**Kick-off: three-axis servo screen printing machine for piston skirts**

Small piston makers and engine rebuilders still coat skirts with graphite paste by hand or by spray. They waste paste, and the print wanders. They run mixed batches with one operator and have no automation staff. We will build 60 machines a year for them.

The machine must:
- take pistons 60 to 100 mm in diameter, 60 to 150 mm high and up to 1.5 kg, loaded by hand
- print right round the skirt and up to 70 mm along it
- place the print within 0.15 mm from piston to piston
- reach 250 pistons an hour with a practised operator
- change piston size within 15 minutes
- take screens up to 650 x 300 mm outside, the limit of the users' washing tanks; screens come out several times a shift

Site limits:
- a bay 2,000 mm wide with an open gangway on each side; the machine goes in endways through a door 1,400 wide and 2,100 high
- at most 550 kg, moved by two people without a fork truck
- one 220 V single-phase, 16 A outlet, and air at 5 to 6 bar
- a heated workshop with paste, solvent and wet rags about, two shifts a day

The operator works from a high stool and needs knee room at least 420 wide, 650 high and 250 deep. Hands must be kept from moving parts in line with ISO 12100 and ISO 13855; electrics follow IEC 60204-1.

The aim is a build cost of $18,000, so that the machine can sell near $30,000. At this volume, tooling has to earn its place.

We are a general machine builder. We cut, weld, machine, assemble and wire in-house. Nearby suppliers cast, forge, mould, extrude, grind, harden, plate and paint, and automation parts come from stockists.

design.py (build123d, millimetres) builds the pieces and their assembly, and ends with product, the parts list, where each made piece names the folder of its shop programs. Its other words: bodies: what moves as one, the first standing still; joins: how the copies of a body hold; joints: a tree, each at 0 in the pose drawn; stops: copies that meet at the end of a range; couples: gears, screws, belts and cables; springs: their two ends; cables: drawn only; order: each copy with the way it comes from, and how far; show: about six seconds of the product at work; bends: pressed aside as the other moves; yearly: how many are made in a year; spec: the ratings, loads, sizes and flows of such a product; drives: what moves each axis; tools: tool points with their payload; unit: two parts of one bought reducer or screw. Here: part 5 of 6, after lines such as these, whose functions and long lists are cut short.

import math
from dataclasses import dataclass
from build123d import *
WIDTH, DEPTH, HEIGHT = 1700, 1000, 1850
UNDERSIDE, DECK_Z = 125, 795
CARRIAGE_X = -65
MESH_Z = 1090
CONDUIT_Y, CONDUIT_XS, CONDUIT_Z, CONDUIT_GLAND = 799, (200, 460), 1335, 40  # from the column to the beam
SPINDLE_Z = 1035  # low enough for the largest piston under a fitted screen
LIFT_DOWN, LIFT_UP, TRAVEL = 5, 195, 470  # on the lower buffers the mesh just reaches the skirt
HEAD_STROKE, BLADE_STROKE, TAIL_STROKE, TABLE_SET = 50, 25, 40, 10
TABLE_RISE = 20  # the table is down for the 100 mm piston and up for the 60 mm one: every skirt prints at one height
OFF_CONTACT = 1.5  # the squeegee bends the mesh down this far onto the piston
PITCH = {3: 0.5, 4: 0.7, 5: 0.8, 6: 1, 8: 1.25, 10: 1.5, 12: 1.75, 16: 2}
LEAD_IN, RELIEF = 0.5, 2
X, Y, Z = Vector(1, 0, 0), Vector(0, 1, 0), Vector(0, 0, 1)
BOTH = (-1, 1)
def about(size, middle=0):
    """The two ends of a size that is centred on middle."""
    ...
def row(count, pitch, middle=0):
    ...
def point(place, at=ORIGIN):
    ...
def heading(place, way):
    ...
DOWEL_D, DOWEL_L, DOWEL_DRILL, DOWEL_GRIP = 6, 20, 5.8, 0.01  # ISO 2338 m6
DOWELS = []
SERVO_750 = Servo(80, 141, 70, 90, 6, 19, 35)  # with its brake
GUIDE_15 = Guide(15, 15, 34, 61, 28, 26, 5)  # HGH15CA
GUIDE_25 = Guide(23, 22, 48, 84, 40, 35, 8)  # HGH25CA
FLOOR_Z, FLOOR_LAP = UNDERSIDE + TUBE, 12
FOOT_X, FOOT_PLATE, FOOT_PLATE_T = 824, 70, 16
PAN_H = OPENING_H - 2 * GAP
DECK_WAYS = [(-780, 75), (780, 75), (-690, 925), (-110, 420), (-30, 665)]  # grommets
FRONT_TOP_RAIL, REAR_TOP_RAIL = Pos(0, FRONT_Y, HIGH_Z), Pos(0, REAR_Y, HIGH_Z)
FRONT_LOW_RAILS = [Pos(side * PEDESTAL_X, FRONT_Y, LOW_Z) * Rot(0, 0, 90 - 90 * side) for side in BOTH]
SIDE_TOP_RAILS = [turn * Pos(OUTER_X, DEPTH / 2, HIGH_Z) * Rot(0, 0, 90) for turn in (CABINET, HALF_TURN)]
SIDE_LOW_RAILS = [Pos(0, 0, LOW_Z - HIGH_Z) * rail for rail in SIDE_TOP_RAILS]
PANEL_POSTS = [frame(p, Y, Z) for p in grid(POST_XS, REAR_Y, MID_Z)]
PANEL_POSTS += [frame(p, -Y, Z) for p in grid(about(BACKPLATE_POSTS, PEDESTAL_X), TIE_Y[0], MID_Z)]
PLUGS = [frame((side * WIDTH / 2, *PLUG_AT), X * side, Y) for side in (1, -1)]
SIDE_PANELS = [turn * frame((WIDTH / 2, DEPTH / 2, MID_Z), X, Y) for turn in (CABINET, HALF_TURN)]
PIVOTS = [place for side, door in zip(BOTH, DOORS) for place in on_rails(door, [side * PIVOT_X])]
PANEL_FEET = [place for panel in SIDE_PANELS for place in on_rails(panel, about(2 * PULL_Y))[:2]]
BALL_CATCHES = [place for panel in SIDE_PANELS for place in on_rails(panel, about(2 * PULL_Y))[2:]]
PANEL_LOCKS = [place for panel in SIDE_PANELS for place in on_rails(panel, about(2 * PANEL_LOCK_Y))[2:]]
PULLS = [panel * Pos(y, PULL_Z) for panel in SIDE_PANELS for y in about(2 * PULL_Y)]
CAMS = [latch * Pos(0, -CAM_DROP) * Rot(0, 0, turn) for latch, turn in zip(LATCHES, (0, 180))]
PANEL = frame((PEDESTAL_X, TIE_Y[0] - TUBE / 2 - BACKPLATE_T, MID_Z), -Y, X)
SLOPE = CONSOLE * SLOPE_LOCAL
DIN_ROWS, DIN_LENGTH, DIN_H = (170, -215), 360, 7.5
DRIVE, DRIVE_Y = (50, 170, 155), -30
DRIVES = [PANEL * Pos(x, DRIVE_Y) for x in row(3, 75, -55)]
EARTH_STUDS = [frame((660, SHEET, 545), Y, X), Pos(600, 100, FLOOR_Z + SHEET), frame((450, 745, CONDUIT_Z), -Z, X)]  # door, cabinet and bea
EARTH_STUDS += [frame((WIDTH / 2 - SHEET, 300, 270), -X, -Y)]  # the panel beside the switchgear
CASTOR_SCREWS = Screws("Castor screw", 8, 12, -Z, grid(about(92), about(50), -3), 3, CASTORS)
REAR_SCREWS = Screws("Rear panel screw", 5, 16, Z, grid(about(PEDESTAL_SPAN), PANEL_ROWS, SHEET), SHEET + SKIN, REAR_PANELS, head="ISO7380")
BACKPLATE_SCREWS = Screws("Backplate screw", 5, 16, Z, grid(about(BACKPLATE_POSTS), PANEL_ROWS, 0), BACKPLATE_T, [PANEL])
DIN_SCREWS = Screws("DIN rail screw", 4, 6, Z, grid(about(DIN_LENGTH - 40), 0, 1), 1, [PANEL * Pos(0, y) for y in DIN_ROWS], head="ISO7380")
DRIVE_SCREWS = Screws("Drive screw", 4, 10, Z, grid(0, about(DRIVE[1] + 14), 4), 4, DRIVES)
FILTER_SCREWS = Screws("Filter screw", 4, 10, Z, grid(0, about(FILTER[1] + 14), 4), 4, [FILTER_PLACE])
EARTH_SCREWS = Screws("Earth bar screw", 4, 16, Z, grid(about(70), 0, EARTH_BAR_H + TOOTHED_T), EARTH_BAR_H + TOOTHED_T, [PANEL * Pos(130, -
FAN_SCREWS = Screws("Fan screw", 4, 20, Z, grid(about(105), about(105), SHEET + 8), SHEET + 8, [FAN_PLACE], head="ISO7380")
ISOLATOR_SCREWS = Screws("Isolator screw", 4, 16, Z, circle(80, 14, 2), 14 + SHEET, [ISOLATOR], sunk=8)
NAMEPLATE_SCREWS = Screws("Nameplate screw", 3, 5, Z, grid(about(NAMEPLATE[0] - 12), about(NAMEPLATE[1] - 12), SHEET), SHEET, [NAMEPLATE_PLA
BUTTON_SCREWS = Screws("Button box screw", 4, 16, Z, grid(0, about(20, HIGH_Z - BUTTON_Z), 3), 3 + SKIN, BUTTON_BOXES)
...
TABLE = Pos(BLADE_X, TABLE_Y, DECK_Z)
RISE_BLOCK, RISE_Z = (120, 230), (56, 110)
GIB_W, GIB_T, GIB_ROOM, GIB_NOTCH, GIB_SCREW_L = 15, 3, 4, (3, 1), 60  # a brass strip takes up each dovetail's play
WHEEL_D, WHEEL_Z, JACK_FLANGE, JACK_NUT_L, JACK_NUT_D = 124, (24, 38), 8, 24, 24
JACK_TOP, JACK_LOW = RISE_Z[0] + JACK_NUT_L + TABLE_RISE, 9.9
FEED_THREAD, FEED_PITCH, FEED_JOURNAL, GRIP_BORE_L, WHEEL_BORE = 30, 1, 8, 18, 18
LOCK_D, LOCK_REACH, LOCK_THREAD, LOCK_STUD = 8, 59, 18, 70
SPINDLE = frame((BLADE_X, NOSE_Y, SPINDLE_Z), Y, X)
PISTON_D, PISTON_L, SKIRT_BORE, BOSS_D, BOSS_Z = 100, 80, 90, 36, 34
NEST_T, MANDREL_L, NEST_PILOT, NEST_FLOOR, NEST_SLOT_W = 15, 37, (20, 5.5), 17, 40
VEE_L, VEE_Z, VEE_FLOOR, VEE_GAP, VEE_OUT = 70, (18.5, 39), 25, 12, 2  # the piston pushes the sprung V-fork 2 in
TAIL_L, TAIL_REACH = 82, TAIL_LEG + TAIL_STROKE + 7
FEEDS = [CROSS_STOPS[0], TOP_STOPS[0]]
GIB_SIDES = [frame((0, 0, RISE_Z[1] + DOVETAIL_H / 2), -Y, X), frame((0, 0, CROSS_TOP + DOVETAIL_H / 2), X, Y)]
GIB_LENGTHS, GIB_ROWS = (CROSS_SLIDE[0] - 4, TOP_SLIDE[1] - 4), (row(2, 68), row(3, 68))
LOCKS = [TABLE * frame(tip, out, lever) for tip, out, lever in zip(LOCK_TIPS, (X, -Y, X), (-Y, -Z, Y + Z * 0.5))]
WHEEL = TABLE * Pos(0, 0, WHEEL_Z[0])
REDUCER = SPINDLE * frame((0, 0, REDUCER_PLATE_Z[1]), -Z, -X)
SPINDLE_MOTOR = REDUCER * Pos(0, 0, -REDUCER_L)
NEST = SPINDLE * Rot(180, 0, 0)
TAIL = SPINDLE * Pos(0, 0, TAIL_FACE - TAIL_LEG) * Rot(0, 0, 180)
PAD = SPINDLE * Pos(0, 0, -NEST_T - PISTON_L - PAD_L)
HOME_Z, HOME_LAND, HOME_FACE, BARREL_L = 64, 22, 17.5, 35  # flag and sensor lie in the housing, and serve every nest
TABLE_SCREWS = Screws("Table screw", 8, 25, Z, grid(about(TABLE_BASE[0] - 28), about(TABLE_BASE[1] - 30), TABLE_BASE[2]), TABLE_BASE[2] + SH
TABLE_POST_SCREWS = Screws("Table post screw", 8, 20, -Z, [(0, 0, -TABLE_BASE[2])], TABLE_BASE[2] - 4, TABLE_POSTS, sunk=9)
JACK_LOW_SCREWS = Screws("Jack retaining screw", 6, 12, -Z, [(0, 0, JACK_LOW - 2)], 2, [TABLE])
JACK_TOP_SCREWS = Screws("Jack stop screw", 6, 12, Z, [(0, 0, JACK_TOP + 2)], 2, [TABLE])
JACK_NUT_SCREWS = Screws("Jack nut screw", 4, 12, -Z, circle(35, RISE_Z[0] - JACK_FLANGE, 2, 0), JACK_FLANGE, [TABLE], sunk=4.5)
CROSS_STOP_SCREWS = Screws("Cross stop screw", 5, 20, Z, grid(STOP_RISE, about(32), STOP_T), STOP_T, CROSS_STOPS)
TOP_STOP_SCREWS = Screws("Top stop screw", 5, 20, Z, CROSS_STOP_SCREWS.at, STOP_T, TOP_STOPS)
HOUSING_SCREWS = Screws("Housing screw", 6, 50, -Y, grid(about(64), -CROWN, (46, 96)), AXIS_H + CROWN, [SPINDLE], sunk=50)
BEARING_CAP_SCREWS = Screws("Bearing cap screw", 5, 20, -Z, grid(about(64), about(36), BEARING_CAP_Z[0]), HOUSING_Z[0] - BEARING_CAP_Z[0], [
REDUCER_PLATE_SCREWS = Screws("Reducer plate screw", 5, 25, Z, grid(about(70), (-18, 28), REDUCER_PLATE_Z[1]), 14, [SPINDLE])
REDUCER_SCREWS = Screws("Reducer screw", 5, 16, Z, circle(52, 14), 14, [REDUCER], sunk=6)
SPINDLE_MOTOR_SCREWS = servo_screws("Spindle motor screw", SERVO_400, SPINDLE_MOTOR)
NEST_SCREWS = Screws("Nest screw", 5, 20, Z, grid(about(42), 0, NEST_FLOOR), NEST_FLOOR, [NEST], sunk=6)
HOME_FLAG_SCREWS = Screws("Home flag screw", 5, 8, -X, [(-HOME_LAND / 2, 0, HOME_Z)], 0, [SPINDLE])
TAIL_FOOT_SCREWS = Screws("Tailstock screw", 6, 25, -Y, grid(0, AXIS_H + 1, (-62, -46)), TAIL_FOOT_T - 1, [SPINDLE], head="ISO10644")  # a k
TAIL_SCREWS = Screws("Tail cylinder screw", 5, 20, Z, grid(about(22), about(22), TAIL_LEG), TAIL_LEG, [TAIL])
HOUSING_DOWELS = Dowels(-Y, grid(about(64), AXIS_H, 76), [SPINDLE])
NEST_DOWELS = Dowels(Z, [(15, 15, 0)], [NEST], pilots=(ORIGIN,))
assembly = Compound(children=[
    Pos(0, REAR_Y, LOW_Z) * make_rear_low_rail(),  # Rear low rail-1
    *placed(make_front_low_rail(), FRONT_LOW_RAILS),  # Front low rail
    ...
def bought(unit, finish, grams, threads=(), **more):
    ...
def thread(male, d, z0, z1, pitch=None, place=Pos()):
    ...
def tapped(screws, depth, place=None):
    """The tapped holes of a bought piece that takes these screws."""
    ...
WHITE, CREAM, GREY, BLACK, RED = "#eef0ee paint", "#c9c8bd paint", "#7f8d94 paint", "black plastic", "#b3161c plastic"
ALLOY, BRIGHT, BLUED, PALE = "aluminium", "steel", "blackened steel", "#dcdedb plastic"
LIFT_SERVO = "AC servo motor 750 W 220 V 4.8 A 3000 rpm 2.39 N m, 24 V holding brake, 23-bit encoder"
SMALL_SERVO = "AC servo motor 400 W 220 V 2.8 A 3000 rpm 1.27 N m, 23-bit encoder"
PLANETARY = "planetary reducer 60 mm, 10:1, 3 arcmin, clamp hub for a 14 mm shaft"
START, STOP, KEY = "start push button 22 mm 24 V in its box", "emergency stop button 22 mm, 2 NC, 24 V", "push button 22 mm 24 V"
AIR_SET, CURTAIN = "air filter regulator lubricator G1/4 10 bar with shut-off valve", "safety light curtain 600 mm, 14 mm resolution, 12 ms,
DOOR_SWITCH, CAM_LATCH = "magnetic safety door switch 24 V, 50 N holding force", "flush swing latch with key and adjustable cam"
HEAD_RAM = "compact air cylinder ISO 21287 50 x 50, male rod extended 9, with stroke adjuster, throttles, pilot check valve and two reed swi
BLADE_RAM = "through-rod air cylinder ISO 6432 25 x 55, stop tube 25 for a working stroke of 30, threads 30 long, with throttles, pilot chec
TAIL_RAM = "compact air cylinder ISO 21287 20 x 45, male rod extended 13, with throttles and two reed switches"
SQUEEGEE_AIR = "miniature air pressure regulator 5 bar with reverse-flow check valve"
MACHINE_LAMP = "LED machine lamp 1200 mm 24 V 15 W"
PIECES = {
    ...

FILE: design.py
    "Stop button": bought(STOP, BLACK, 50, thread(True, 22, 0, -14, 1)),
    "Stop mushroom": bought(STOP, "#d63a3a plastic", 15),
    "Button nut": bought("ring nut M22 x 1", BLACK, 2, thread(False, 22, 0, 6, 1)),
    "Start box": bought(START, BLACK, 45),
    "Start box lid": bought(START, "white plastic", 40),
    "Start button": bought(START, "#12a08c plastic", 30),
    "Post cap": bought("profile end cap 40 x 40", BLACK, 6),
    "Side gasket": bought("glazing strip for slot 8, 3.5 m", "black rubber", 90, material="rubber EPDM"),
    "Rear gasket": bought("glazing strip for slot 8, 3.3 m", "black rubber", 85, material="rubber EPDM"),
    "Rear knob": bought("door knob 28", BLACK, 8),
    "Post leaf": bought("zinc profile hinge 40/30", "chrome", 55),
    "Gate leaf": bought("zinc profile hinge 40/30", "chrome", 45),
    "Interlock": bought(DOOR_SWITCH, "#2a2d30 plastic", 70),
    "Striker": bought(DOOR_SWITCH, BLACK, 40),
    "Curtain body": bought(CURTAIN, "#e6e6e0 paint", 550),
    "Curtain optics": bought(CURTAIN, BLACK, 150),
    "Lamp": bought(MACHINE_LAMP, PALE, 600),
    "Lamp end cover": bought(MACHINE_LAMP, "chrome", 15),
    "Junction box": bought("sensor junction box 24 V, 6 ports", "#a9b6bb plastic", 160),
    "Hammer nut": bought("hammer nut M5 for slot 8", "zinc steel", 3, thread(False, 5, 1.5, -4.5)),
    "Slot brush": bought("self-adhesive brush strip 27 x 780", "black rubber", 40, material="felt", flexible=True),
    "Slot grommet": bought("oval cable grommet 26 x 70", "black rubber", 6, material="rubber"),
    "Riser grommet": bought("cable grommet 32", "black rubber", 4, material="rubber"),
    "Beam grommet": bought("cable grommet 22", "black rubber", 3, material="rubber"),
    "Conduit gland": bought("conduit gland M40", BLACK, 45, thread(True, CONDUIT_GLAND, 0, -12, 1.5)),
    "Conduit nut": bought("gland lock nut M40", BLACK, 9, thread(False, CONDUIT_GLAND, 0, 7, 1.5)),
    "Lift rail": bought("linear guide HGH25CA", BRIGHT, 1480),
    "Lift block": bought("linear guide HGH25CA", BRIGHT, 510, tapped(SADDLE_SCREWS, GUIDE_25.depth)),
    "Travel rail": bought("linear guide HGH15CA", BRIGHT, 1150),
    "Travel block": bought("linear guide HGH15CA", BRIGHT, 180, tapped(CARRIAGE_SCREWS, GUIDE_15.depth)),
    "Head rail": bought("linear guide HGH15CA", BRIGHT, 290),
    "Head block": bought("linear guide HGH15CA", BRIGHT, 180, tapped(HEAD_SLIDE_SCREWS, GUIDE_15.depth)),
    "Buffer": bought("urethane stop buffer 20 x 28, M6", "#c98a2b plastic", 15, thread(True, 6, 0, -10)),
    "Sensor": bought("inductive proximity sensor 24 V, range 4 mm", BLACK, 15),
    "Spindle sensor": bought("inductive proximity sensor M8 x 1, 24 V", "chrome", 14, thread(True, 8, 0, BARREL_L, 1)),
    "Spindle sensor nut": {"bought": "ISO4035 M8x1"},
    "Sensor flag": bought("steel hexagon spacer M5 x 20", "zinc steel", 9, thread(True, 5, 0, -8)),
    "Lift motor": bought(LIFT_SERVO, "black paint", 2300),
    "Lift rotor": bought(LIFT_SERVO, BRIGHT, 900),
    "Travel motor": bought(SMALL_SERVO, "black paint", 850),
    "Travel rotor": bought(SMALL_SERVO, BRIGHT, 350),
    "Spindle motor": bought(SMALL_SERVO, "black paint", 850),
    "Spindle rotor": bought(SMALL_SERVO, BRIGHT, 350),
    "Lift coupling": bought("clamp double-disc coupling 45, bores 19 and 17, 12 N m", ALLOY, 190),
    "Travel coupling": bought("clamp disc coupling 32, bores 14 and 12, 5 N m", ALLOY, 65),
    "Spindle coupling": bought("clamp bellows coupling 40 x 50, bores 14, 20 N m, 30 N m peak", ALLOY, 130),
    "Lift ball screw": bought("ball screw SFU2505, ends machined", BRIGHT, 2600),
    "Lift ball nut": bought("ball screw SFU2505, ends machined", BRIGHT, 380),
    "Travel ball screw": bought("ball screw SFU2010, ends machined", BRIGHT, 2000),
    "Travel ball nut": bought("ball screw SFU2010, ends machined", BRIGHT, 330),
    **{f"{end} support{part}": bought(f"bearing support unit {unit}", BLUED, grams * share)
       for end, unit, grams in (("Lower", "BK20", 1300), ("Upper", "BF20", 800), ("Right", "FK15", 400), ("Left", "FF15", 200))
       for part, share in (("", 0.8), (" rings", 0.2))},
    "Valve island": bought("valve island, three 5/2 solenoid valves 24 V 2.5 W, input module with nine M8 sockets, 19-pin plug", "dark grey paint", 620),
    "Ball plunger": bought("short spring ball plunger M8 x 10, 20 N, 1.5 stroke", BLUED, 3, thread(True, 8, -CHANNEL_WEB, 0)),
    "T-nut": bought("low T-slot nut M8, size 14", BLUED, 30, thread(False, 8, 3, -8)),
    "Levelling screw": bought("knurled screw DIN 464 M6 x 35", BRIGHT, 35, thread(True, 6, 0, -35)),
    "Register screw": bought("knurled collar screw M6 x 25", BRIGHT, 95, thread(True, 6, 0, -25)),
    "Front clamp screw": bought("star knob screw 46, M8 x 35, thrust point", BLACK, 40, thread(True, 8, CLAMP_STUD, THRUST_PAD_H + 1)),
    "Rear clamp screw": bought("star knob screw 32, M8 x 35, thrust point", RED, 30, thread(True, 8, CLAMP_STUD, THRUST_PAD_H + 1)),
    "Thrust pad": bought("steel thrust pad 25 with snap ring, for M8", BLUED, 17),
    "Mesh": bought("polyester screen mesh 100T with stencil", "clear", 15, material="PET", flexible=True),
    "Regulator": bought(SQUEEGEE_AIR, ALLOY, 110),
    "Regulator knob": bought(SQUEEGEE_AIR, RED, 8),
    "Head cylinder": bought(HEAD_RAM, ALLOY, 720, tapped(RAM_SCREWS, 13.5)),
    "Head cylinder rod": bought(HEAD_RAM, "chrome", 260, thread(True, 12, RAM_REACH, RAM_REACH + 22, ROD_PITCH)),
    "Head switch": bought(HEAD_RAM, BLACK, 2),
    "Head handle": bought("tapered handle M8 x 84", "#e4e0d0 plastic", 35, thread(True, 8, 0, -14)),
    "Guide bush": bought("sintered bronze bush 10 x 14 x 40", "bronze", 20),
    "Blade cylinder": bought(BLADE_RAM, "chrome", 210, thread(True, NOSE_D, GUIDE_BLOCK_H, GUIDE_BLOCK_H - NOSE_L, NOSE_PITCH)),
    "Blade cylinder rod": bought(BLADE_RAM, "chrome", 190, [t for end, z in zip(BOTH, BLADE_ROD_Z) for t in thread(True, 10, z - end * ROD_THREAD, z, ROD_PITCH)]),
    "Blade switch": bought(BLADE_RAM, BLACK, 5),
    "Rod lock nut": {"bought": "ISO4035 M10x1.25"},
    "Depth lock nut": {"bought": "ISO4035 M10x1.25"},
    "Blade pivot": bought("shoulder screw ISO 7379 6 x 16", BLUED, 7, thread(True, 5, 0, -9.5)),
    "Squeegee": bought("polyurethane squeegee strip 40 x 9, V edge, 75 Shore A", "#b9b7a6 rubber", 35, material="TPU"),
    "Jack washer": bought("washer DIN 440 M6", "zinc steel", 5),
    "Wheel set screw": {"bought": "ISO4026 M4x12"},
    "Knob set screw": {"bought": "ISO4026 M4x8"},
    "Gib screw": bought(f"cone point set screw DIN 914 M6 x {GIB_SCREW_L}", BLUED, 12, thread(True, 6, 0, 3 - GIB_SCREW_L)),
    "Gib nut": {"bought": "ISO4035 M6"},
    "Handle bush": bought("sintered bronze bush 24 x 28 x 30", "bronze", 33),
    "Lock lever": bought("adjustable clamp lever M8 x 70, brass cone point", "black paint", 100, thread(True, LOCK_D, LOCK_STUD, 3)),
    "Spindle bearing outer": bought("angular contact ball bearing 7005, matched pair DB, light preload", BRIGHT, 52),
    "Spindle bearing inner": bought("angular contact ball bearing 7005, matched pair DB, light preload", BRIGHT, 28),
    "Lip seal": bought("rotary shaft seal 30 x 42 x 7", "black rubber", 12, material="rubber NBR"),
    "Spindle lock nut": bought("bearing lock nut M25 x 1.5", BLUED, 28, thread(False, 25, 0, 7, 1.5)),
    "Reducer": bought(PLANETARY, BLUED, 700, tapped(REDUCER_SCREWS, 9.6) + tapped(SPINDLE_MOTOR_SCREWS, 9.6, REDUCER)),
    "Reducer input": bought(PLANETARY, BRIGHT, 90),
    "Reducer output": bought(PLANETARY, BRIGHT, 220),
    "Fork screw": bought("shoulder screw ISO 7379 6 x 10", BLUED, 6, thread(True, 5, 0, -9.5)),
    "Piston": bought("engine piston 100 x 80", ALLOY, 780, prop=True),  # the work
    "Tail cylinder": bought(TAIL_RAM, ALLOY, 170, tapped(TAIL_SCREWS, 9.6)),
    "Tail cylinder rod": bought(TAIL_RAM, "chrome", 60, thread(True, 8, TAIL_REACH + 7, TAIL_REACH + 16)),
    "Tail switch": bought(TAIL_RAM, BLACK, 2),
    "Pad bearing inner": {"bought": "BEARING 608"},
    "Pad bearing outer": {"bought": "BEARING 608"},
    "Pad shim": bought("shim washer 8 x 12 x 1", BRIGHT, 0.45),
    "Pad nut": {"bought": "ISO4035 M8"},
}
CUT_THREADS = {
    "Foot plate": thread(False, 16, 0, FOOT_PLATE_T),
    "Knurled nut": thread(False, 10, NUT_FOOT, NUT_H, ROD_PITCH),
    "Depth nut": thread(False, 10, 0, NUT_H, ROD_PITCH),
    "Nose nut": thread(False, NOSE_D, 0, NOSE_NUT_H, NOSE_PITCH),
    "Jack screw": thread(True, 16, WHEEL_Z[1], JACK_TOP),
    "Jack nut": thread(False, 16, WHEEL_Z[1], RISE_Z[0] + JACK_NUT_L),
    "Feed screw": thread(True, 10, -RELIEF, -FEED_THREAD, FEED_PITCH),
    **{name: thread(False, 10, -TABLE_SET, -TABLE_SET - FEED_THREAD, FEED_PITCH, TABLE.inverse() * feed) for name, feed in zip(("Rise block", "Cross slide"), FEEDS)},
}
for name, threads in CUT_THREADS.items():
    PIECES[name]["threads"] = threads

# ================================================================ order of assembly, bodies and joins
# Screws and threaded rods on lift, carriage, head, table and spindle go in with medium threadlocker; it is no join here
BODIES, JOINS = {"frame": []}, []


def each(name, *numbers):
    """Copies of a piece by their numbers."""
    return [f"{name}-{k}" for k in numbers]


def every(name, count):
    return each(name, *range(1, count + 1))


def one(*names):
    return [f"{name}-1" for name in names]


def on(body, copies):
    BODIES.setdefault(body, []).extend(copies)
    return copies


def join(how, first, others):
    JOINS.extend([first, other, how] for other in others)


def pair(how, firsts, seconds):
    JOINS.extend([a, b, how] for a, b in zip(firsts, seconds))


def put(copies, way=None, travel=60):
    return {"put": copies} if way is None else {"put": copies, "from": way, "travel": travel}


def unit(name, parts, way, travel=60):
    """Built aside, then put in as one."""
    return [{"group": name, "steps": parts}, put([f"@{name}"], way, travel)]


def drive(screws, body="frame", only=None, beyond=2):
    """The screws of a pattern, or of the places named by only."""
    count = len(screws.at)
    return [put(on(body, each(screws.name, *range(k * count + 1, (k + 1) * count + 1))), heading(place, screws.out), screws.length + screws.sunk + beyond)
            for k, place in enumerate(screws.frames) if only is None or k in only]

def pin(dowels, piece, body="frame", only=None):
    """Presses the dowels of a pattern, or of the places named by only, into a piece."""
    first = sum(len(d.places()) for d in DOWELS[:DOWELS.index(dowels)])
    chosen = {f"Dowel-{first + k + 1}": place for k, place in enumerate(dowels.places()) if only is None or k // len(dowels.at) in only}
    join("press", piece, on(body, list(chosen)))
    return [put([copy], heading(place, Z), 2 * DOWEL_L) for copy, place in chosen.items()]


def drop_nuts(screws, body="frame", only=None):
    """The hammer nuts of a pattern: each drops into its slot and takes a quarter turn."""
    first, count = sum(len(s.at) * len(s.frames) for s in SLOT_SCREWS[:SLOT_SCREWS.index(screws)]), len(screws.at)
    return [{**put(on(body, each("Hammer nut", first + k + 1)), heading(place, Z), 15), "turn": {"at": point(place), "axis": heading(place, Z), "angle": 90}}
            for k, place in enumerate(screws.places(screws.grip)) if only is None or k // count in only]


def singly(name, places, way=Z, travel=40):
    return [put(each(name, k + 1), heading(place, way), travel) for k, place in enumerate(places)]


def clinch(sheet):
    nuts = [(f"Clinch nut-{k}", place) for k, (owner, place) in enumerate(CLINCH_NUTS, 1) if owner == sheet]
    join("press", sheet, [nut for nut, _ in nuts])
    return [put([nut], heading(place, Z), 10) for nut, place in nuts]


def set_rivet_nuts():
    """Each is upset in the tube whose axis is nearest"""
    names = one("Front top rail", "Rear top rail") + every("Front low rail", 2) + every("Side top rail", 2) + every("Side low rail", 2) + every("Panel post", 6)
    tubes = dict(zip(names, [FRONT_TOP_RAIL, REAR_TOP_RAIL, *FRONT_LOW_RAILS, *SIDE_TOP_RAILS, *SIDE_LOW_RAILS, *PANEL_POSTS]))
    order = []
    for d, places in RIVET_NUTS.items():
        for k, place in enumerate(places, 1):
            seen = {name: point(tube.inverse() * place) for name, tube in tubes.items()}
            join("crimp", min(seen, key=lambda name: (round(math.hypot(seen[name].Y, seen[name].Z)), abs(seen[name].X))), each(f"Rivet nut M{d}", k))
        order += singly(f"Rivet nut M{d}", places)
    return order


def weld_cabinet():
    low, high = every("Side low rail", 2) + each("Cross rail", 1, 2), every("Side top rail", 2) + each("Cross rail", 3, 4)
    rear_posts, front_posts = every("Panel post", 4), every("Frame post", 4)
    join("weld", "Rear low rail-1", low + rear_posts + each("Foot plate", 2, 4) + one("Left floor", "Right floor", "Middle floor"))
    join("weld", "Front low rail-1", ["Side low rail-2", "Cross rail-1", "Foot plate-1", "Left floor-1", *front_posts[:2]])
    join("weld", "Front low rail-2", ["Side low rail-1", "Cross rail-2", "Foot plate-3", "Right floor-1", *front_posts[2:]])
    join("weld", "Side low rail-1", each("Tie rail", 3, 4) + each("Castor plate", 3, 4) + ["Side skin-1"])
    join("weld", "Side low rail-2", each("Tie rail", 1, 2) + each("Castor plate", 1, 2) + ["Side skin-2"])
    join("weld", "Cross rail-1", each("Tie rail", 1, 2) + ["Knee rail-1", "Frame post-5", "Knee liner-1"])
    join("weld", "Cross rail-2", each("Tie rail", 3, 4) + ["Knee rail-1", "Frame post-6", "Knee liner-1"])
    pair("weld", every("Tie rail", 4) + each("Tie rail", 3, 3), every("Castor plate", 4) + each("Panel post", 5, 6))
    join("weld", "Rear top rail-1", high + rear_posts + one("Bed plate", "Rear skin"))
    join("weld", "Front top rail-1", high + front_posts + one("Front skin"))
    join("weld", "Front skin-1", front_posts)
    join("weld", "Rear skin-1", rear_posts)
    join("weld", "Cross rail-3", ["Tie rail-5", "Frame post-5", "Bed plate-1"])
    join("weld", "Cross rail-4", ["Tie rail-6", "Frame post-6", "Bed plate-1"])
    pair("weld", every("Side top rail", 2) * 2, each("Tie rail", 6, 5) + every("Side skin", 2))
    pair("weld", each("Frame post", 2, 3), every("Door stop", 2))
    pair("weld", each("Side top rail", 1, 1, 2, 2), each("Door stop", 3, 4, 5, 6))
    join("weld", "Knee liner-1", one("Knee roof", "Knee rail", "Front skin"))
    return [
        put(one("Rear low rail")), put(low, Z), put(every("Front low rail", 2), Z), put(every("Tie rail", 4) + one("Knee rail"), Z),
        put(every("Foot plate", 4) + every("Castor plate", 4), -Z), put(every("Frame post", 6) + every("Panel post", 6), Z),
        put(one("Left floor", "Right floor"), Z, 650), *unit("middle floor", [put(one("Middle floor")), *clinch("Middle floor-1")], Z, 650),
        put(one("Front top rail", "Rear top rail"), Z), put(high, Z),
        put(each("Tie rail", 5, 6) + one("Bed plate"), Z), put(every("Door stop", 2), -Y), put(each("Door stop", 3, 4), X), put(each("Door stop", 5, 6), -X), *set_rivet_nuts(),
        *unit("knee recess", [put(one("Knee liner")), *clinch("Knee liner-1"), put(one("Knee roof"), Z)], -Y, 400),
        put(["Side skin-1"], X), put(["Side skin-2"], -X), put(one("Front skin"), -Y), put(one("Rear skin"), Y),
    ]


def earth_point(k, body, sheet, clamps=(), travel=60):
    """An earth stud with its washer and nut, and the cable clamps on the same sheet."""
    join("weld", sheet, each("Earth stud", k))
    join("glue", sheet, clamps)
    copies = [*each("Earth stud", k), *each("Toothed washer", k + 2), *each("Earth nut", k), *clamps]
    return [put(on(body, [copy]), heading(EARTH_STUDS[k - 1], Z), travel) for copy in copies]


def fit_cabinet():
    modules = one("Breaker", "Contactor", "Power supply", "Safety relay", "Curtain relay", "Brake relay", "PLC")
    join("press", "Front top rail-1", every("Start box grommet", 4) + every("Console grommet", 2))
    join("press", "Air unit-1", one("Air knob"))
    join("snap", "DIN rail-1", modules)
    join("snap", "DIN rail-2", one("Terminal strip"))
    join("snap", "Knee liner-1", one("Pressure switch"))
    pair("press", ["Deck-1"] * len(DECK_WAYS) + ["Knee liner-1"], every("Grommet", len(DECK_WAYS) + 1))
    pair("press", every("Side skin", 2), every("Blanking plug", 2))
    return [
        *earth_point(2, "frame", "Right floor-1", ["Cable clamp-2"], 700),
        *[step for k in range(1, 5) for step in unit(f"foot {k}", [put(each("Foot bell", k) + each("Foot pad", k)), put(each("Foot nut", k), Z)], -Z)],
        *[put(each("Castor fork", k) + each("Castor wheel", k), -Z, 20) for k in range(1, 5)], *drive(CASTOR_SCREWS, beyond=110),
        *singly("Blanking plug", PLUGS),
        *unit("switchgear", [
            put(one("Backplate")), *clinch("Backplate-1"), put(every("DIN rail", 2) + every("Servo drive", 3) + one("Mains filter", "Earth bar"), -Y),
            *drive(DIN_SCREWS), *drive(DRIVE_SCREWS), *drive(FILTER_SCREWS), put(every("Toothed washer", 2), -Y), *drive(EARTH_SCREWS),
            put(modules + one("Terminal strip"), -Y, 170),
        ], -Y, 260), *drive(BACKPLATE_SCREWS),
        {"put": each("Start box grommet", 2, 4) + ["Console grommet-2"], "path": [Y * 20, Z * 60]},
        {"put": ["Riser grommet-2"], "path": [Z * -100, X * WIDTH / 2]}, put(one("Deck"), Z), put(every("Grommet", len(DECK_WAYS)), Z), put(each("Grommet", len(DECK_WAYS) + 1), -Y),
        put(one("Air unit", "Air knob"), -Y), *drive(AIR_UNIT_SCREWS), put(one("Air inlet"), -X),
        *[{"put": copies, "path": [Y * 100, X * -WIDTH / 2]} for copies in (one("Tail valve"), every(TAIL_VALVE_SCREWS.name, 2))],
        *[{"put": copies, "path": [Z * 100, X * -WIDTH]} for copies in (one("Dump valve"), every(DUMP_VALVE_SCREWS.name, 2))], put(one("Pressure switch"), -Y),
    ]


def support(end, body, screw):
    join("press", f"{end} support rings-1", one(f"{screw.capitalize()} ball screw"))  # a push fit, held by the unit's lock nut or circlip
    return on(body, one(f"{end} support")) + on(f"{screw} screw", one(f"{end} support rings"))


def build_column():
    sides = one("Column left side", "Column right side")
    pair("press", one("Column foot", "Bed plate", "Column right side", "Beam"), every("Riser grommet", 2) + one("Slot grommet", "Beam grommet"))
    join("clamp", "Lift coupling-1", one("Lift ball screw", "Lift rotor"))
    pair("glue", ["Edge strip-1", "Column cover-1", "Column cover-1", "Edge strip-2"], every("Slot brush", 4))
    return [*unit("column", [
        put(one("Column back")), *[step for dowels in (SEAT_DOWELS, LIFT_STOP_DOWELS, FOOT_DOWELS) for step in pin(dowels, "Column back-1")],
        put(every("Rail seat", 2) + every("Lift stop", 4), -Y), *drive(SEAT_SCREWS), *drive(LIFT_STOP_SCREWS),
        put(sides, -Y, 150), *drive(COLUMN_SIDE_SCREWS), put(one("Column foot"), -Z), *drive(BACK_FOOT_SCREWS), *drive(SIDE_FOOT_SCREWS),
        put(["Riser grommet-1"], Z, 20), put(one("Slot grommet"), X),
        put(every("Lift rail", 2), -Y, 150), *drive(LIFT_RAIL_SCREWS), put(on("beam", every("Lift block", 4)), Z, 480),
        put(every("Sensor", 3), -Y, 150), *drive(LIFT_SENSOR_SCREWS), *singly("Buffer", LIFT_BUFFERS),
        {"group": "lift screw", "steps": [
            put(on("lift screw", one("Lift ball screw")) + on("beam", one("Lift ball nut"))), put(on("beam", one("Lift nut housing")), Z, 380),
            *drive(LIFT_NUT_SCREWS, "beam"), put(support("Lower", "frame", "lift"), -Z, 110), put(support("Upper", "frame", "lift"), Z)]},
        put(["@lift screw"], -Y, 200), *drive(FIXED_SCREWS), *drive(FLOATING_SCREWS),
        # The coupling is clamped on the motor first: once in, only its upper screw is in reach, behind the column's cover.
        *unit("lift motor", [put(one("Lift motor") + on("lift screw", one("Lift rotor"))), put(on("lift screw", one("Lift coupling")), Z)], -Z, 80),
        *drive(LIFT_MOTOR_SCREWS, beyond=SERVO_750.length),
        *unit("saddle", [put(on("beam", one("Saddle"))), put(on("beam", every("Saddle lug", 2)), -Y), *drive(LUG_SCREWS, "beam")], -Y, 150),
        *drive(SADDLE_SCREWS, "beam"), *drive(LIFT_HOUSING_SCREWS, "beam"), put(one("Column cap"), Z), *drive(COLUMN_CAP_SCREWS),
        *unit("column cover", [put(one("Column cover")), put(each("Slot brush", 2, 3), Y)], -Y), *drive(COVER_TOP_SCREWS), *drive(COVER_FOOT_SCREWS),
        *unit("left strip", [put(["Edge strip-1"]), put(["Slot brush-1"], Y)], -Y),
        *unit("right strip", [put(["Edge strip-2"]), put(["Slot brush-4"], Y)], -Y), *drive(STRIP_SCREWS),
        put(one("Conduit angle"), X), *drive(CONDUIT_ANGLE_SCREWS), put(["Conduit gland-1"], Z), put(["Conduit nut-1"], -Z),
    ], Z, 160), *drive(COLUMN_SCREWS)]


def build_feed(k, body, gib, screws, near, far, grip):
    """Slide k's gib, feed screw, end plates and grip."""
    out, turns, side = heading(FEEDS[k], Z), f"{body} screw", heading(GIB_SIDES[k], Z)
    numbers = [k * len(GIB_ROWS[0]) + n + 1 for n in range(len(GIB_ROWS[k]))]
    return [
        put(on(body, one(gib)), out, GIB_LENGTHS[k] + 20), put(on(body, each("Gib screw", *numbers)), side, 80), put(on(body, each("Gib nut", *numbers)), side),
        put(on(turns, each("Feed screw", k + 1)), out), *[put(on(body, [copy]), out) for copy in near], put(on(body, [far]), -out),
        *drive(screws, body), put(on(turns, one(grip)), out, 80), put(on(turns, each("Knob set screw", k + 1)), Z),
    ]


def build_table():
    join("press", "Handle bearing-1", one("Handle bush"))
    return [
        *unit("table base", [
            put(one("Table base")), put(every("Table post", 2) + on("table z screw", one("Jack screw")), Z), *drive(TABLE_POST_SCREWS),
            put(on("table z screw", ["Jack washer-1"]), -Z), *drive(JACK_LOW_SCREWS, "table z screw"),
            put(on("table z screw", one("Jack wheel")), Z, 90), put(on("table z screw", one("Wheel set screw")), X, 80),
        ], Z), *drive(TABLE_SCREWS),
        *unit("rise block", [put(on("table z", one("Rise block"))), put(on("table z", one("Jack nut")), -Z), *drive(JACK_NUT_SCREWS, "table z")], Z),
        put(on("table z screw", ["Jack washer-2"]), Z), *drive(JACK_TOP_SCREWS, "table z screw"),
        put(on("table x", one("Cross slide")), X, 160), *build_feed(0, "table x", "Cross gib", CROSS_STOP_SCREWS, one("Handle bearing", "Handle bush"), "Slide stop-1", "Feed handle"),
        put(on("table y", one("Top slide")), -Y, 250), *build_feed(1, "table y", "Top gib", TOP_STOP_SCREWS, ["Slide stop-2"], "Slide stop-3", "Feed knob"),
        *[put(on(f"table {axis} lock", each("Lock lever", k + 1)), heading(LOCKS[k], Z), 80) for k, axis in enumerate("zxy")],
    ]


def build_spindle():
    bearing = lambda k: on("table y", each("Spindle bearing outer", k)) + on("spindle", each("Spindle bearing inner", k))
    join("press", "Spindle housing-1", every("Spindle bearing outer", 2))  # the rings are a push fit, clamped by the cap
    join("press", "Bearing cap-1", one("Lip seal"))
    join("press", "Spindle-1", every("Spindle bearing inner", 2))
    join("clamp", "Spindle coupling-1", one("Spindle", "Reducer output"))
    join("clamp", "Reducer input-1", one("Spindle rotor"))
    join("press", "Tail pad-1", one("Pad bearing outer"))
    return [
        *pin(HOUSING_DOWELS, "Top slide-1", "table y"), put(on("table y", one("Spindle housing")), Z), *drive(HOUSING_SCREWS, "table y"),
        *unit("spindle", [
            put(on("spindle", one("Spindle"))), *pin(NEST_DOWELS, "Spindle-1", "spindle"),
            *unit("bearing cap", [put(on("table y", one("Bearing cap"))), put(on("table y", one("Lip seal")), -Y)], Y, 100),
            put(bearing(1), Y, 80), put(bearing(2), Y, 80), put(on("spindle", one("Spindle lock nut")), Y),
            *drive(HOME_FLAG_SCREWS, "spindle"), put(on("spindle", one("Spindle coupling")), Y),
        ], -Y, 120), *drive(BEARING_CAP_SCREWS, "table y"),
        put(on("table y", one("Spindle sensor")), -X), put(on("table y", one("Spindle sensor nut")), -X),
        {"group": "spindle drive", "steps": [
            put(on("table y", one("Reducer plate"))),
            put(on("table y", one("Reducer")) + on("spindle rotor", one("Reducer input")) + on("spindle", one("Reducer output")), Y), *drive(REDUCER_SCREWS, "table y"),
            put(on("table y", one("Spindle motor")) + on("spindle rotor", one("Spindle rotor")), Y), *drive(SPINDLE_MOTOR_SCREWS, "table y")]},
        put(["@spindle drive"], Y), *drive(REDUCER_PLATE_SCREWS, "table y"),
        *unit("tailstock", [
            put(on("table y", one("Tailstock"))), put(on("table y", one("Tail cylinder") + every("Tail switch", 2)) + on("tail rod", one("Tail cylinder rod")), -X), *drive(TAIL_SCREWS, "table y"),
            put(on("tail rod", one("Pad bearing inner")) + on("tail pad", one("Pad bearing outer")), Y), put(on("tail rod", one("Pad shim")), Y),
            put(on("tail rod", one("Pad nut")), Y), put(on("tail pad", one("Tail pad")), Y),
        ], -Y, 160), *drive(TAIL_FOOT_SCREWS, "table y"),
        {"group": "nest", "steps": [
            put(on("spindle", one("Piston nest"))), put(on("spindle", every("Fork spring", 2)), -Y),
            put(on("nest fork", one("Nest fork")), -Y), put(on("spindle", one("Fork screw")), -Y)]},
        {"put": ["@nest"], "path": [Y * -20, Z * 120]}, *drive(NEST_SCREWS, "spindle", beyond=20),
        {"put": on("spindle", one("Piston")), "path": [Y * (2 - TAIL_STROKE), Z * 120], "aside": {copy: Y * -TAIL_STROKE for copy in BODIES["tail rod"] + BODIES["tail pad"]}},
    ]


def build_beam():
    join("clamp", "Travel coupling-1", one("Travel ball screw", "Travel rotor"))
    return [
        put(on("beam", one("Beam")), -Y), *drive(BEAM_SCREWS, "beam"), put(on("beam", one("Beam grommet")), Y),
        *pin(LEFT_END_DOWELS, "Beam-1", "beam"), *pin(RIGHT_END_DOWELS, "Beam-1", "beam"),
        put(on("beam", every("Travel rail", 2) + each("Sensor", 4, 5, 6)), -Y, 120),
        *drive(TRAVEL_RAIL_SCREWS, "beam"), *drive(TRAVEL_SENSOR_SCREWS, "beam"), put(on("carriage", every("Travel block", 4)), -X, 540),
        *unit("carriage", [
            put(on("carriage", one("Arm bar"))), put(on("carriage", every("Bar spacer", 2)), Y), put(on("carriage", one("Carriage")), Y),
            *drive(BAR_SCREWS, "carriage"), put(on("carriage", one("Sensor flag")), Y),
        ], -Y, 120), *drive(CARRIAGE_SCREWS, "carriage"),
        *unit("travel screw", [
            put(on("travel screw", one("Travel ball screw")) + on("carriage", one("Travel ball nut"))),
            put(on("carriage", one("Travel nut housing")), -X, 420), *drive(TRAVEL_NUT_SCREWS, "carriage"),
        ], -Y, 100), *drive(TRAVEL_HOUSING_SCREWS, "carriage"),
        *unit("left end", [put(on("beam", one("Left end plate"))), put(support("Left", "beam", "travel"), X), *drive(FREE_END_SCREWS, "beam"), put(on("beam", ["Buffer-5"]), X)], -X),
        *drive(LEFT_END_SCREWS, "beam"),
        *unit("right end", [
            put(on("beam", one("Right end plate"))), put(support("Right", "beam", "travel"), -X), *drive(DRIVE_END_SCREWS, "beam"),
            put(on("beam", ["Buffer-6"]), -X), put(on("beam", one("Motor mount")), X), *drive(MOUNT_SCREWS, "beam"),
        ], X, 100), *drive(RIGHT_END_SCREWS, "beam"),
        put(on("travel screw", one("Travel coupling")), X), put(on("beam", one("Travel motor")) + on("travel screw", one("Travel rotor")), X), *drive(TRAVEL_MOTOR_SCREWS, "beam"),
        put(on("beam", one("Beam fascia", "Beam cover")), -Y, 90), *drive(FASCIA_SCREWS, "beam"), *drive(BEAM_COVER_SCREWS, "beam"),
        *unit("conduit plate", [put(on("beam", one("Conduit plate"))), *earth_point(3, "beam", "Conduit plate-1")], Z),
        put(on("beam", one("Valve island")), Z), *drive(CONDUIT_PLATE_SCREWS, "beam"), *drive(VALVE_SCREWS, "beam"),
        put(on("beam", ["Conduit gland-2"]), Z), put(on("beam", ["Conduit nut-2"]), -Z),
    ]


def build_head():
    blades = list(enumerate(("squeegee", "flood blade"), 1))
    both = lambda name: [copy for k, body in blades for copy in on(body, each(name, k))]
    join("press", "Blade guide-1", every("Guide bush", 4))
    pair("press", each("Blade carrier", 1, 1, 2, 2), every("Guide rod", 4))
    join("press", "Regulator-1", one("Regulator knob"))
    return [
        put(on("beam", one("Head base")), Z), *drive(HEAD_BASE_SCREWS, "beam"), put(on("beam", one("Head upright")), -Y), *drive(UPRIGHT_SCREWS, "beam"),
        put(on("beam", every("Head rail", 2)), -Y), *drive(HEAD_RAIL_SCREWS, "beam"), put(on("head", every("Head block", 4)), Z, 220),
        *unit("head slide", [put(on("head", one("Head slide"))), put(on("head", one("Head arm")), -Y), *drive(HEAD_ARM_SCREWS, "head")], -Y),
        *drive(HEAD_SLIDE_SCREWS, "head"),
        *unit("head cylinder", [
            put(on("beam", one("Cylinder plate"))), put(on("beam", one("Head cylinder") + every("Head switch", 2)) + on("head", one("Head cylinder rod")), Z, 100), *drive(RAM_SCREWS, "beam"),
        ], Z, 100), *drive(RAM_PLATE_SCREWS, "beam"),
        put(on("beam", one("Regulator", "Regulator knob")), X), *drive(REGULATOR_SCREWS, "beam"),
        put(on("head", one("Blade unit back")), -Y), *drive(UNIT_SCREWS, "head"),
        *unit("blade guide", [
            put(on("head", one("Blade guide"))), put(on("head", every("Guide bush", 4)), -Z),
            *[put(on("head", each("Blade cylinder", k) + each("Blade switch", 2 * k - 1, 2 * k)) + on(body, each("Blade cylinder rod", k)), Z, 100) for k, body in blades],
            put(on("head", every("Nose nut", 2)), -Z, 80), put(both("Rod lock nut"), -Z),
            *[step for k, body in blades for step in unit(f"{body} carrier", [
                put(on(body, each("Blade carrier", k))), put(on(body, each("Guide rod", 2 * k - 1, 2 * k)), Z), put(on(body, each("Knurled nut", k)), X),
            ], -Z, 120)],
        ], -Y, 100), *drive(GUIDE_BLOCK_SCREWS, "head"),
        put(on("head", one("Stop plate")), Z, 90), *drive(STOP_PLATE_SCREWS, "head"), put(on("head", one("Head handle")), -X),
        put(both("Depth nut"), Z), put(both("Depth lock nut"), Z),
        *unit("squeegee", [
            put(on("squeegee holder", one("Squeegee holder"))), put(on("squeegee holder", one("Squeegee")), X),
            put(on("squeegee holder", one("Clamp strip")), X), *drive(BLADE_SCREWS, "squeegee holder"),
        ], -Y, 120), put(on("flood holder", one("Flood blade")), -Y, 120),
        *[put([pivot], heading(holder, X)) for pivot, holder in zip(both("Blade pivot"), HOLDERS)],
    ]


def build_arms():
    carried = lambda name, count=2: on("carriage", every(name, count))
    inward = lambda name: [put([copy], heading(arm, -X)) for copy, arm in zip(carried(name), ARMS)]
    clamps = carried("Front clamp screw", 4) + carried("Rear clamp screw", 4)
    pair("snap", clamps, every("Thrust pad", 8))
    for side in every("Screen long side", 2):
        join("weld", side, every("Screen short side", 2))
    join("glue", "Mesh-1", every("Screen long side", 2) + every("Screen short side", 2))
    return [
        put(carried("T-nut", 4), -X, BAR_L), *[put([cap], heading(place, Z)) for cap, place in zip(carried("Bar cap"), BAR_CAPS)], *drive(BAR_CAP_SCREWS, "carriage"),
        put(carried("Arm hanger"), -Y), *drive(HANGER_SCREWS, "carriage"), put(carried("Arm slide"), -Y), *drive(SLIDE_SCREWS, "carriage"),
        put(carried("Levelling screw"), Z), *inward("Screen arm"), *drive(ARM_SCREWS, "carriage"),
        put(carried("Register screw"), -Y),
        *unit("left channel", [put(on("carriage", ["Clamp channel-1"])), *pin(SCREEN_STOPS, "Clamp channel-1", "carriage", [0])], X),
        *unit("right channel", [put(on("carriage", ["Clamp channel-2"])), *pin(SCREEN_STOPS, "Clamp channel-2", "carriage", [1]), put(carried("Ball plunger"), X)], -X),
        *drive(CHANNEL_SCREWS, "carriage"),
        put(clamps, Z), {"put": carried("Thrust pad", 8), "path": [Z * -10, Y * -CHANNEL_L]},
        *unit("screen", [put(carried("Screen long side")), put(carried("Screen short side"), Z), put(carried("Mesh", 1), -Z)], -Y, 380),
    ]


def slide_rail(rail, screws, k, body="frame"):
    """A rail with its two end screws."""
    return {"group": rail.lower(), "steps": [put(on(body, [rail])), *drive(screws, body, (2 * k, 2 * k + 1))]}


GATE_NAMES = ("right gate", "left gate", "right rear gate", "left rear gate")


def build_gate(k):
    body, kind, n = GATE_NAMES[k], ("Side", "Rear")[k // 2], k % 2 + 1
    up, out, two = heading(GATES[k], Z), heading(GATES[k], -Y), (2 * k, 2 * k + 1)
    first, second = each(f"{kind} gate rail", 2 * n - 1, 2 * n)
    if kind == "Side":
        join("snap", f"Side pane-{n}", each("Grip cup", n))
        handle = [put(on(body, each("Grip cup", n) + each("Grip rim", n)), out)]
    else:
        handle = [*drop_nuts(REAR_KNOB_SCREWS, body, [n - 1]), put(on(body, each("Rear knob", n)), out), *drive(REAR_KNOB_SCREWS, body, [n - 1])]
        handle += [*drop_nuts(GATE_RAIL_SCREWS, body, [n - 1]), *drive(GATE_RAIL_SCREWS, body, [n - 1])]
    return [*unit(body, [
        slide_rail(first, GATE_END_SCREWS, two[0], body), put([f"@{first.lower()}"]), put(on(body, each("Gate stile", 2 * k + 1, 2 * k + 2)), up),
        *unit(f"{body} pane", [put(on(body, each(f"{kind} pane", n))), {"put": on(body, each(f"{kind} gasket", n)), "in_place": "wound"}], up, GATE_H),
        slide_rail(second, GATE_END_SCREWS, two[1], body), put([f"@{second.lower()}"], up), *handle,
        *drop_nuts(GATE_LEAF_SCREWS, body, two), *drop_nuts(STRIKER_SCREWS, body, [k]), put(on(body, each("Striker", k + 1)), -out), *drive(STRIKER_SCREWS, body, [k]),
    ], out), *drop_nuts(POST_LEAF_SCREWS, only=two), *[put(each("Post leaf", h + 1) + on(body, each("Gate leaf", h + 1)), out) for h in two],
        *drive(GATE_LEAF_SCREWS, body, two), *drive(POST_LEAF_SCREWS, only=two)]

def build_guard():
    rails = lambda kind, screws: [step for k, rail in enumerate(every(f"Long {kind}", 2) + every(f"Side {kind}", 2)) for step in (slide_rail(rail, screws, k), put([f"@{rail.lower()}"], Z))]
    return [
        *rails("sill", SILL_END_SCREWS), *drive(LONG_SILL_SCREWS), *drive(SIDE_SILL_SCREWS), put(every("Guard post", 4), Z),
        slide_rail("Long header-3", HEADER_END_SCREWS, 4), put(["@long header-3"], Z, 380),
        *rails("header", HEADER_END_SCREWS), put(every("Post cap", 4), Z), *drive(POST_CAP_SCREWS),
        *drop_nuts(CURTAIN_SCREWS), *[put(each("Curtain body", k + 1) + each("Curtain optics", k + 1), -Y) for k in (0, 1)], *drive(CURTAIN_SCREWS),
        *drop_nuts(LAMP_SCREWS), put(one("Lamp", "Lamp end cover"), -Y), *drive(LAMP_SCREWS),
        *drop_nuts(INTERLOCK_SCREWS), *singly("Interlock", INTERLOCKS), *drive(INTERLOCK_SCREWS),
        *drop_nuts(HANGER_STRIP_SCREWS), put(one("Junction strip"), -Y), *drive(HANGER_STRIP_SCREWS), put(one("Junction box"), -Y), *drive(JUNCTION_SCREWS),
        *drop_nuts(ROOF_SCREWS), put(one("Roof pane"), Z), *drive(ROOF_SCREWS),
        *drop_nuts(FRONT_PANE_SCREWS), put(one("Front pane"), -Y), *drive(FRONT_PANE_SCREWS),
        *[step for k in range(len(GATES)) for step in build_gate(k)],
    ]


def build_console():
    up = heading(SLOPE, Z)
    join("weld", "Console hood-1", one("Reset cheek", "Console cheek"))
    join("weld", "Console tray-1", every("Console pad", 2) + every("Console rib", 2))
    pair("weld", every("Console pad", 2), every("Console rib", 2))
    join("press", "Console hood-1", every("Clinch nut", 4))
    join("snap", "Console hood-1", one("Touchscreen"))
    return [
        *unit("console tray", [put(one("Console tray")), put(every("Console pad", 2), -Y), put(every("Console rib", 2), Z)], -Y),
        *drive(TRAY_SCREWS), put(["Console grommet-1"], -Y),
        *unit("console", [
            put(one("Console hood")), *clinch("Console hood-1"), put(one("Reset cheek"), -X), put(one("Console cheek"), X),
            put(one("Touchscreen", "Touchscreen bezel", "Touchscreen display"), up), put(one("Button plate"), up),
            *[put(each("Push button", k) + each("Push button cap", k), up) for k in (1, 2)], put(one("Stop button", "Stop mushroom"), up),
            put(every("Button nut", 3), -up, 40), put(one("Reset button", "Reset button cap"), -X), put(["Button nut-4"], X),
        ], -Y, 220), *drive(HOOD_LOW_SCREWS), *drive(HOOD_BACK_SCREWS),
        put(every("Start box", 2), -Y), *drive(BUTTON_SCREWS), put(each("Start box grommet", 1, 3), -Y),
        *[put(each("Start box lid", k) + each("Start button", k), -Y) for k in (1, 2)],
    ]


def close_cabinet():
    join("press", "Left door-1", every("Nameplate nut", 4))
    join("snap", "Left door-1", ["Latch-1"])
    join("snap", "Right door-1", ["Latch-2", "Lamp switch-1"])
    for k in (1, 2):
        join("snap", f"Side panel-{k}", each("Pull cup", 2 * k - 1, 2 * k) + each("Ball catch", 2 * k - 1, 2 * k))
    sideways = lambda place: X * math.copysign(WIDTH / 2, point(place).X)  # out through the side panel's opening
    inward = lambda place: -sideways(place).normalized()
    return [
        *[{"put": each(("Pivot spacer", "Top spacer")[k % 2], k // 2 + 1), "path": [heading(place, Z) * 20, Y * -60]} for k, place in enumerate(PIVOTS)],
        *unit("left door", [
            put(on("left door", one("Left door"))), put(on("left door", every("Nameplate nut", 4)), Y),
            put(on("left door", one("Latch", "Nameplate")), -Y), *drive(NAMEPLATE_SCREWS, "left door"),
        ], -Y),
        *unit("right door", [
            put(on("right door", one("Right door"))), *earth_point(1, "right door", "Right door-1", ["Cable clamp-1"]),
            put(on("right door", ["Latch-2"]), -Y), put(on("right door", one("Lamp switch", "Lamp rocker")), -Y),
            put(on("right door", one("Isolator")), Y), put(on("right door", one("Isolator plate", "Isolator knob")), -Y), *drive(ISOLATOR_SCREWS, "right door"),
        ], -Y, 280),
        *[{"put": each(name, k), "path": [heading(place, Z) * 45, Y * 80, sideways(place)]} for k, place in enumerate(PIVOTS, 1) for name in ("Door pivot", PIVOT_SCREWS.name)],
        *[{"put": on(f"{side} latch", each("Latch cam", k + 1)), "path": [Y * 20, Z * -130, Y * 50, sideways(CAMS[k])]} for k, side in enumerate(("left", "right"))],
        *singly("Ball catch", BALL_CATCHES), *singly("Panel foot", PANEL_FEET), *drive(PANEL_PIN_SCREWS),
        {"group": "right panel", "steps": [put(["Side panel-1"]), *earth_point(4, "frame", "Side panel-1")]},
        *[{"put": [copy], "turn": {"at": point(place, (0, -PAN_H / 2, -4)), "axis": heading(place, X), "angle": 4}, "path": [Z * 8, heading(place, Z) * 60]}
          for copy, place in zip(("@right panel", "Side panel-2"), SIDE_PANELS)],
        *[{"put": each(name, k), "path": [Z * -45, inward(place) * 30, Y * (DEPTH - 100 - point(place).Y), inward(place) * 60, Y * 200]}
          for k, place in enumerate(PANEL_LOCKS, 1) for name in ("Panel lock", PANEL_LOCK_SCREWS.name)],
        *[put(each("Pull cup", k + 1) + each("Pull rim", k + 1), heading(place, Z)) for k, place in enumerate(PULLS)],
        *unit("fan panel", [
            put(one("Fan panel")), put(one("Fan"), -Y), put(one("Filter grille", "Mains gland"), Y), *drive(FAN_SCREWS), put(one("Mains gland nut"), -Y),
        ], Y), put(one("Vent panel"), Y), *drive(REAR_SCREWS), put(one("Mains plug"), Z),
    ]


ORDER = [step for stage in (weld_cabinet, fit_cabinet, build_table, build_spindle, build_column, build_beam, build_head, build_arms, build_guard, build_console, close_cabinet) for step in stage()]


# ================================================================ motion
def joint(name, kind, base, place, axis, limits=None, moves=None, **more):
    return {"name": name, "type": kind, "on": base, "moves": moves or name, "at": point(place), "axis": axis, **({"range": limits} if limits else {}), **more}


def stop(name, at, *between):
    return {"joint": name, "at": at, "between": between}


def table_axis(axis, base, way, limits, screw, screw_base, lock, *grip, turns=None):
    name = f"table {axis}"
    first = {f"{name} lock": LOCK_TURN, "lift": LIFT_UP}  # the table is set unlocked, with the screen up
    return [
        joint(name, "slide", base, screw, way, limits, after=first, holds_by=grip),
        joint(f"{name} screw", "hinge", screw_base, screw, way, turns, after=first, holds_by=grip),  # held through the slide, and self-locking
        joint(f"{name} lock", "screw", name, LOCKS[lock], heading(LOCKS[lock], Z), (0, LOCK_TURN), pitch=PITCH[LOCK_D]),  # enough to free the slide; it can be unscrewed further
    ]


LOCK_TURN, DOOR_SWING, GATE_SWING, LIFT_LEAD, TRAVEL_LEAD, REDUCTION = 45, 106, 180, 5, 10, 10
TRAVEL_RANGE = about(TRAVEL, -CARRIAGE_X)
PRINT_RANGE = about(math.pi * PISTON_D, -CARRIAGE_X)  # one turn of the piston
PRINT_LIFT = SPINDLE_Z + PISTON_D / 2 + OFF_CONTACT - MESH_Z

# Settings that are screwed tight (arms, levelling and register screws, screen clamps, depth nuts, tailstock foot, feet),
# and the castors, knobs and buttons, stand as set and have no joints
JOINTS = [
    joint("lift", "slide", "frame", LIFT_NUT, Z, (-LIFT_DOWN, LIFT_UP), "beam"),
    joint("lift screw", "hinge", "frame", LIFT_SUPPORTS[0], Z),
    joint("travel", "slide", "beam", CARRIAGE, X, TRAVEL_RANGE, "carriage"),
    joint("travel screw", "hinge", "beam", TRAVEL_SUPPORTS[0], X),
    joint("head", "slide", "beam", RAM, Z, (0, HEAD_STROKE)),
    joint("squeegee", "slide", "head", STATIONS[0], -Z, (0, PRINT_STROKE)),
    joint("flood blade", "slide", "head", STATIONS[1], -Z, (0, BLADE_STROKE)),
    joint("squeegee holder", "hinge", "squeegee", HOLDERS[0], X, (-ROCK, ROCK), holds_by="load"),
    joint("flood holder", "hinge", "flood blade", HOLDERS[1], X, (-ROCK, ROCK), holds_by="load"),
    *table_axis("z", "frame", Z, (0, TABLE_RISE), WHEEL, "frame", 0, "Lock lever-1", "Table post-1", turns=(-360 * TABLE_RISE / PITCH[16], 0)),
    *table_axis("x", "table z", X, about(2 * TABLE_SET), FEEDS[0], "table x", 1, "Cross gib-1", "Rise block-1"),
    *table_axis("y", "table x", Y, about(2 * TABLE_SET), FEEDS[1], "table y", 2, "Top gib-1", "Cross slide-1"),
    joint("spindle", "hinge", "table y", SPINDLE, Y),
    joint("spindle rotor", "hinge", "table y", SPINDLE_MOTOR, Y),
    joint("nest fork", "slide", "spindle", NEST, Y, (0, VEE_Z[0] - NEST_FLOOR)),  # without a piston it comes out further, to its screw's head
    joint("tailstock", "slide", "table y", TAIL, -Y, (0, TAIL_STROKE), "tail rod"),
    joint("tail pad", "hinge", "tail rod", PAD, Y),
    *[joint(name, "hinge", "frame", gate, heading(gate, -Z), (0, GATE_SWING)) for name, gate in zip(GATE_NAMES, GATES)],  # held shut by the switches' magnets
    joint("left door", "hinge", "frame", PIVOTS[0], -Z, (0, DOOR_SWING), after={"left latch": 90}),
    joint("right door", "hinge", "frame", PIVOTS[2], Z, (0, DOOR_SWING), after={"right latch": 90}),
    joint("left latch", "hinge", "left door", CAMS[0], Y, (0, 90), holds_by=["Latch-1", "Latch cam-1"]),
    joint("right latch", "hinge", "right door", CAMS[1], -Y, (0, 90), holds_by=["Latch-2", "Latch cam-2"]),
]

# ================================================================ cables and air lines
BEND, LUG = 3.5, (4, 0, 2.5)  # bend radius in diameters; where a ring lug leaves its stud
FLOOR_LANE, ROOF_LANE = FLOOR_Z + 9, 742  # power lies on the floor, signals run under the top rails; cable ties are left out
HOSE_LANE = HEAD_Z + VALVE_TOP + 22  # behind the head
POWER, SIGNAL, EARTH, AIR, CLEAR_AIR = "black rubber", "dark grey plastic", "#8fb01c plastic", "#1c4f9c plastic", "#d9ddd8 plastic"


def lead(d, finish, *runs):
    """A cable along runs of (body, corner, corner, ...), bent at each corner; it hangs free from one run to the next."""
    through = []
    for body, *corners in runs:
        points = [Vector(corner) for corner in corners]
        ways = [(b - a).normalized() for a, b in zip(points, points[1:])]
        through.append([body, points[0], ways[0]])
        for corner, a, b in zip(points[1:], ways, ways[1:]):
            back = BEND * d * math.tan(math.radians(a.get_angle(b)) / 2)
            through += [[body, corner - a * back, a], [body, corner + b * back, b]]
        through.append([body, points[-1], ways[-1]])
    return {"d": d, "finish": finish, "through": through}


def route(start, *moves):
    """Corners from a start; each move names the coordinates that change."""
    corners = [Vector(start)]
    for move in moves:
        corners.append(Vector(*(move.get(axis, old) for axis, old in zip("xyz", corners[-1]))))
    return corners


def to(**coordinates):
    return coordinates


def terminal(module, way, end=1, depth=25, rail=0):
    """A terminal in the top (end = 1) or the bottom of a piece of switchgear."""
    return point(PANEL, (module[0] + way, DIN_ROWS[rail] + end * module[2] / 2, depth))


def drive_socket(k, n, way=0):
    """Sockets from below: motor, encoder, bus."""
    return point(DRIVES[k], (8 + way, row(4, 38)[n], DRIVE[2] - 6))


def drive_top(k, depth, way=8):
    return point(DRIVES[k], (way, DRIVE[1] / 2, depth))


def jumper(d, finish, a, b, z):
    return lead(d, finish, ("frame", *route(a, to(z=z), to(x=b.X, y=b.Y), to(z=b.Z))))


def overhead(start, y, x, drop=0):
    """From a top terminal over the backplate, back to y and across to x."""
    return route(start, to(z=ROOF_LANE), *([to(y=280), to(y=380, z=ROOF_LANE - drop)] if drop else []), to(y=y), to(x=x))


CONDUIT_D, CONDUIT_END, ARCH_Z = 38, CONDUIT_Z + 33, 1470


def arch(dx, dy):
    """The conduit's arch, or a line inside it at (dx, dy) from its middle."""
    (x0, x1), y = CONDUIT_XS, CONDUIT_Y + dy
    r = (x1 - x0) / 2 - dx
    turns = [math.radians(a) for a in (0, 45, 135, 180)]
    return [[body, Vector((x0 + x1) / 2 - r * math.cos(a), y, ARCH_Z + r * math.sin(a)), Vector(math.sin(a), 0, math.cos(a))] for body, a in zip(("frame", "frame", "beam", "beam"), turns)]


def to_beam(d, finish, below, level, dx, dy, *moves):
    """Up the column, out of its side at level over the slot's middle, through the conduit at (dx, dy) from its middle, and on along the beam."""
    first = lead(d, finish, ("frame", *below[:-1], *route(below[-1], to(z=DECK_Z + SIDE_WAY_Z + level), to(x=COLUMN_W / 2 + 11), to(x=CONDUIT_XS[0] + dx, y=CONDUIT_Y + dy), to(z=CONDUIT_END))))
    last = lead(d, finish, ("beam", *route((CONDUIT_XS[1] - dx, CONDUIT_Y + dy, CONDUIT_END), *moves)))
    return {**first, "through": first["through"] + arch(dx, dy) + last["through"]}


def from_drive(k, n, x, y):
    """Drive k's motor (0) or encoder (1) cable, under the backplate and along the floor."""
    return route(drive_socket(k, n, 8 * n - 4), to(y=40 - 12 * n), to(z=FLOOR_LANE), to(y=y), to(x=x))
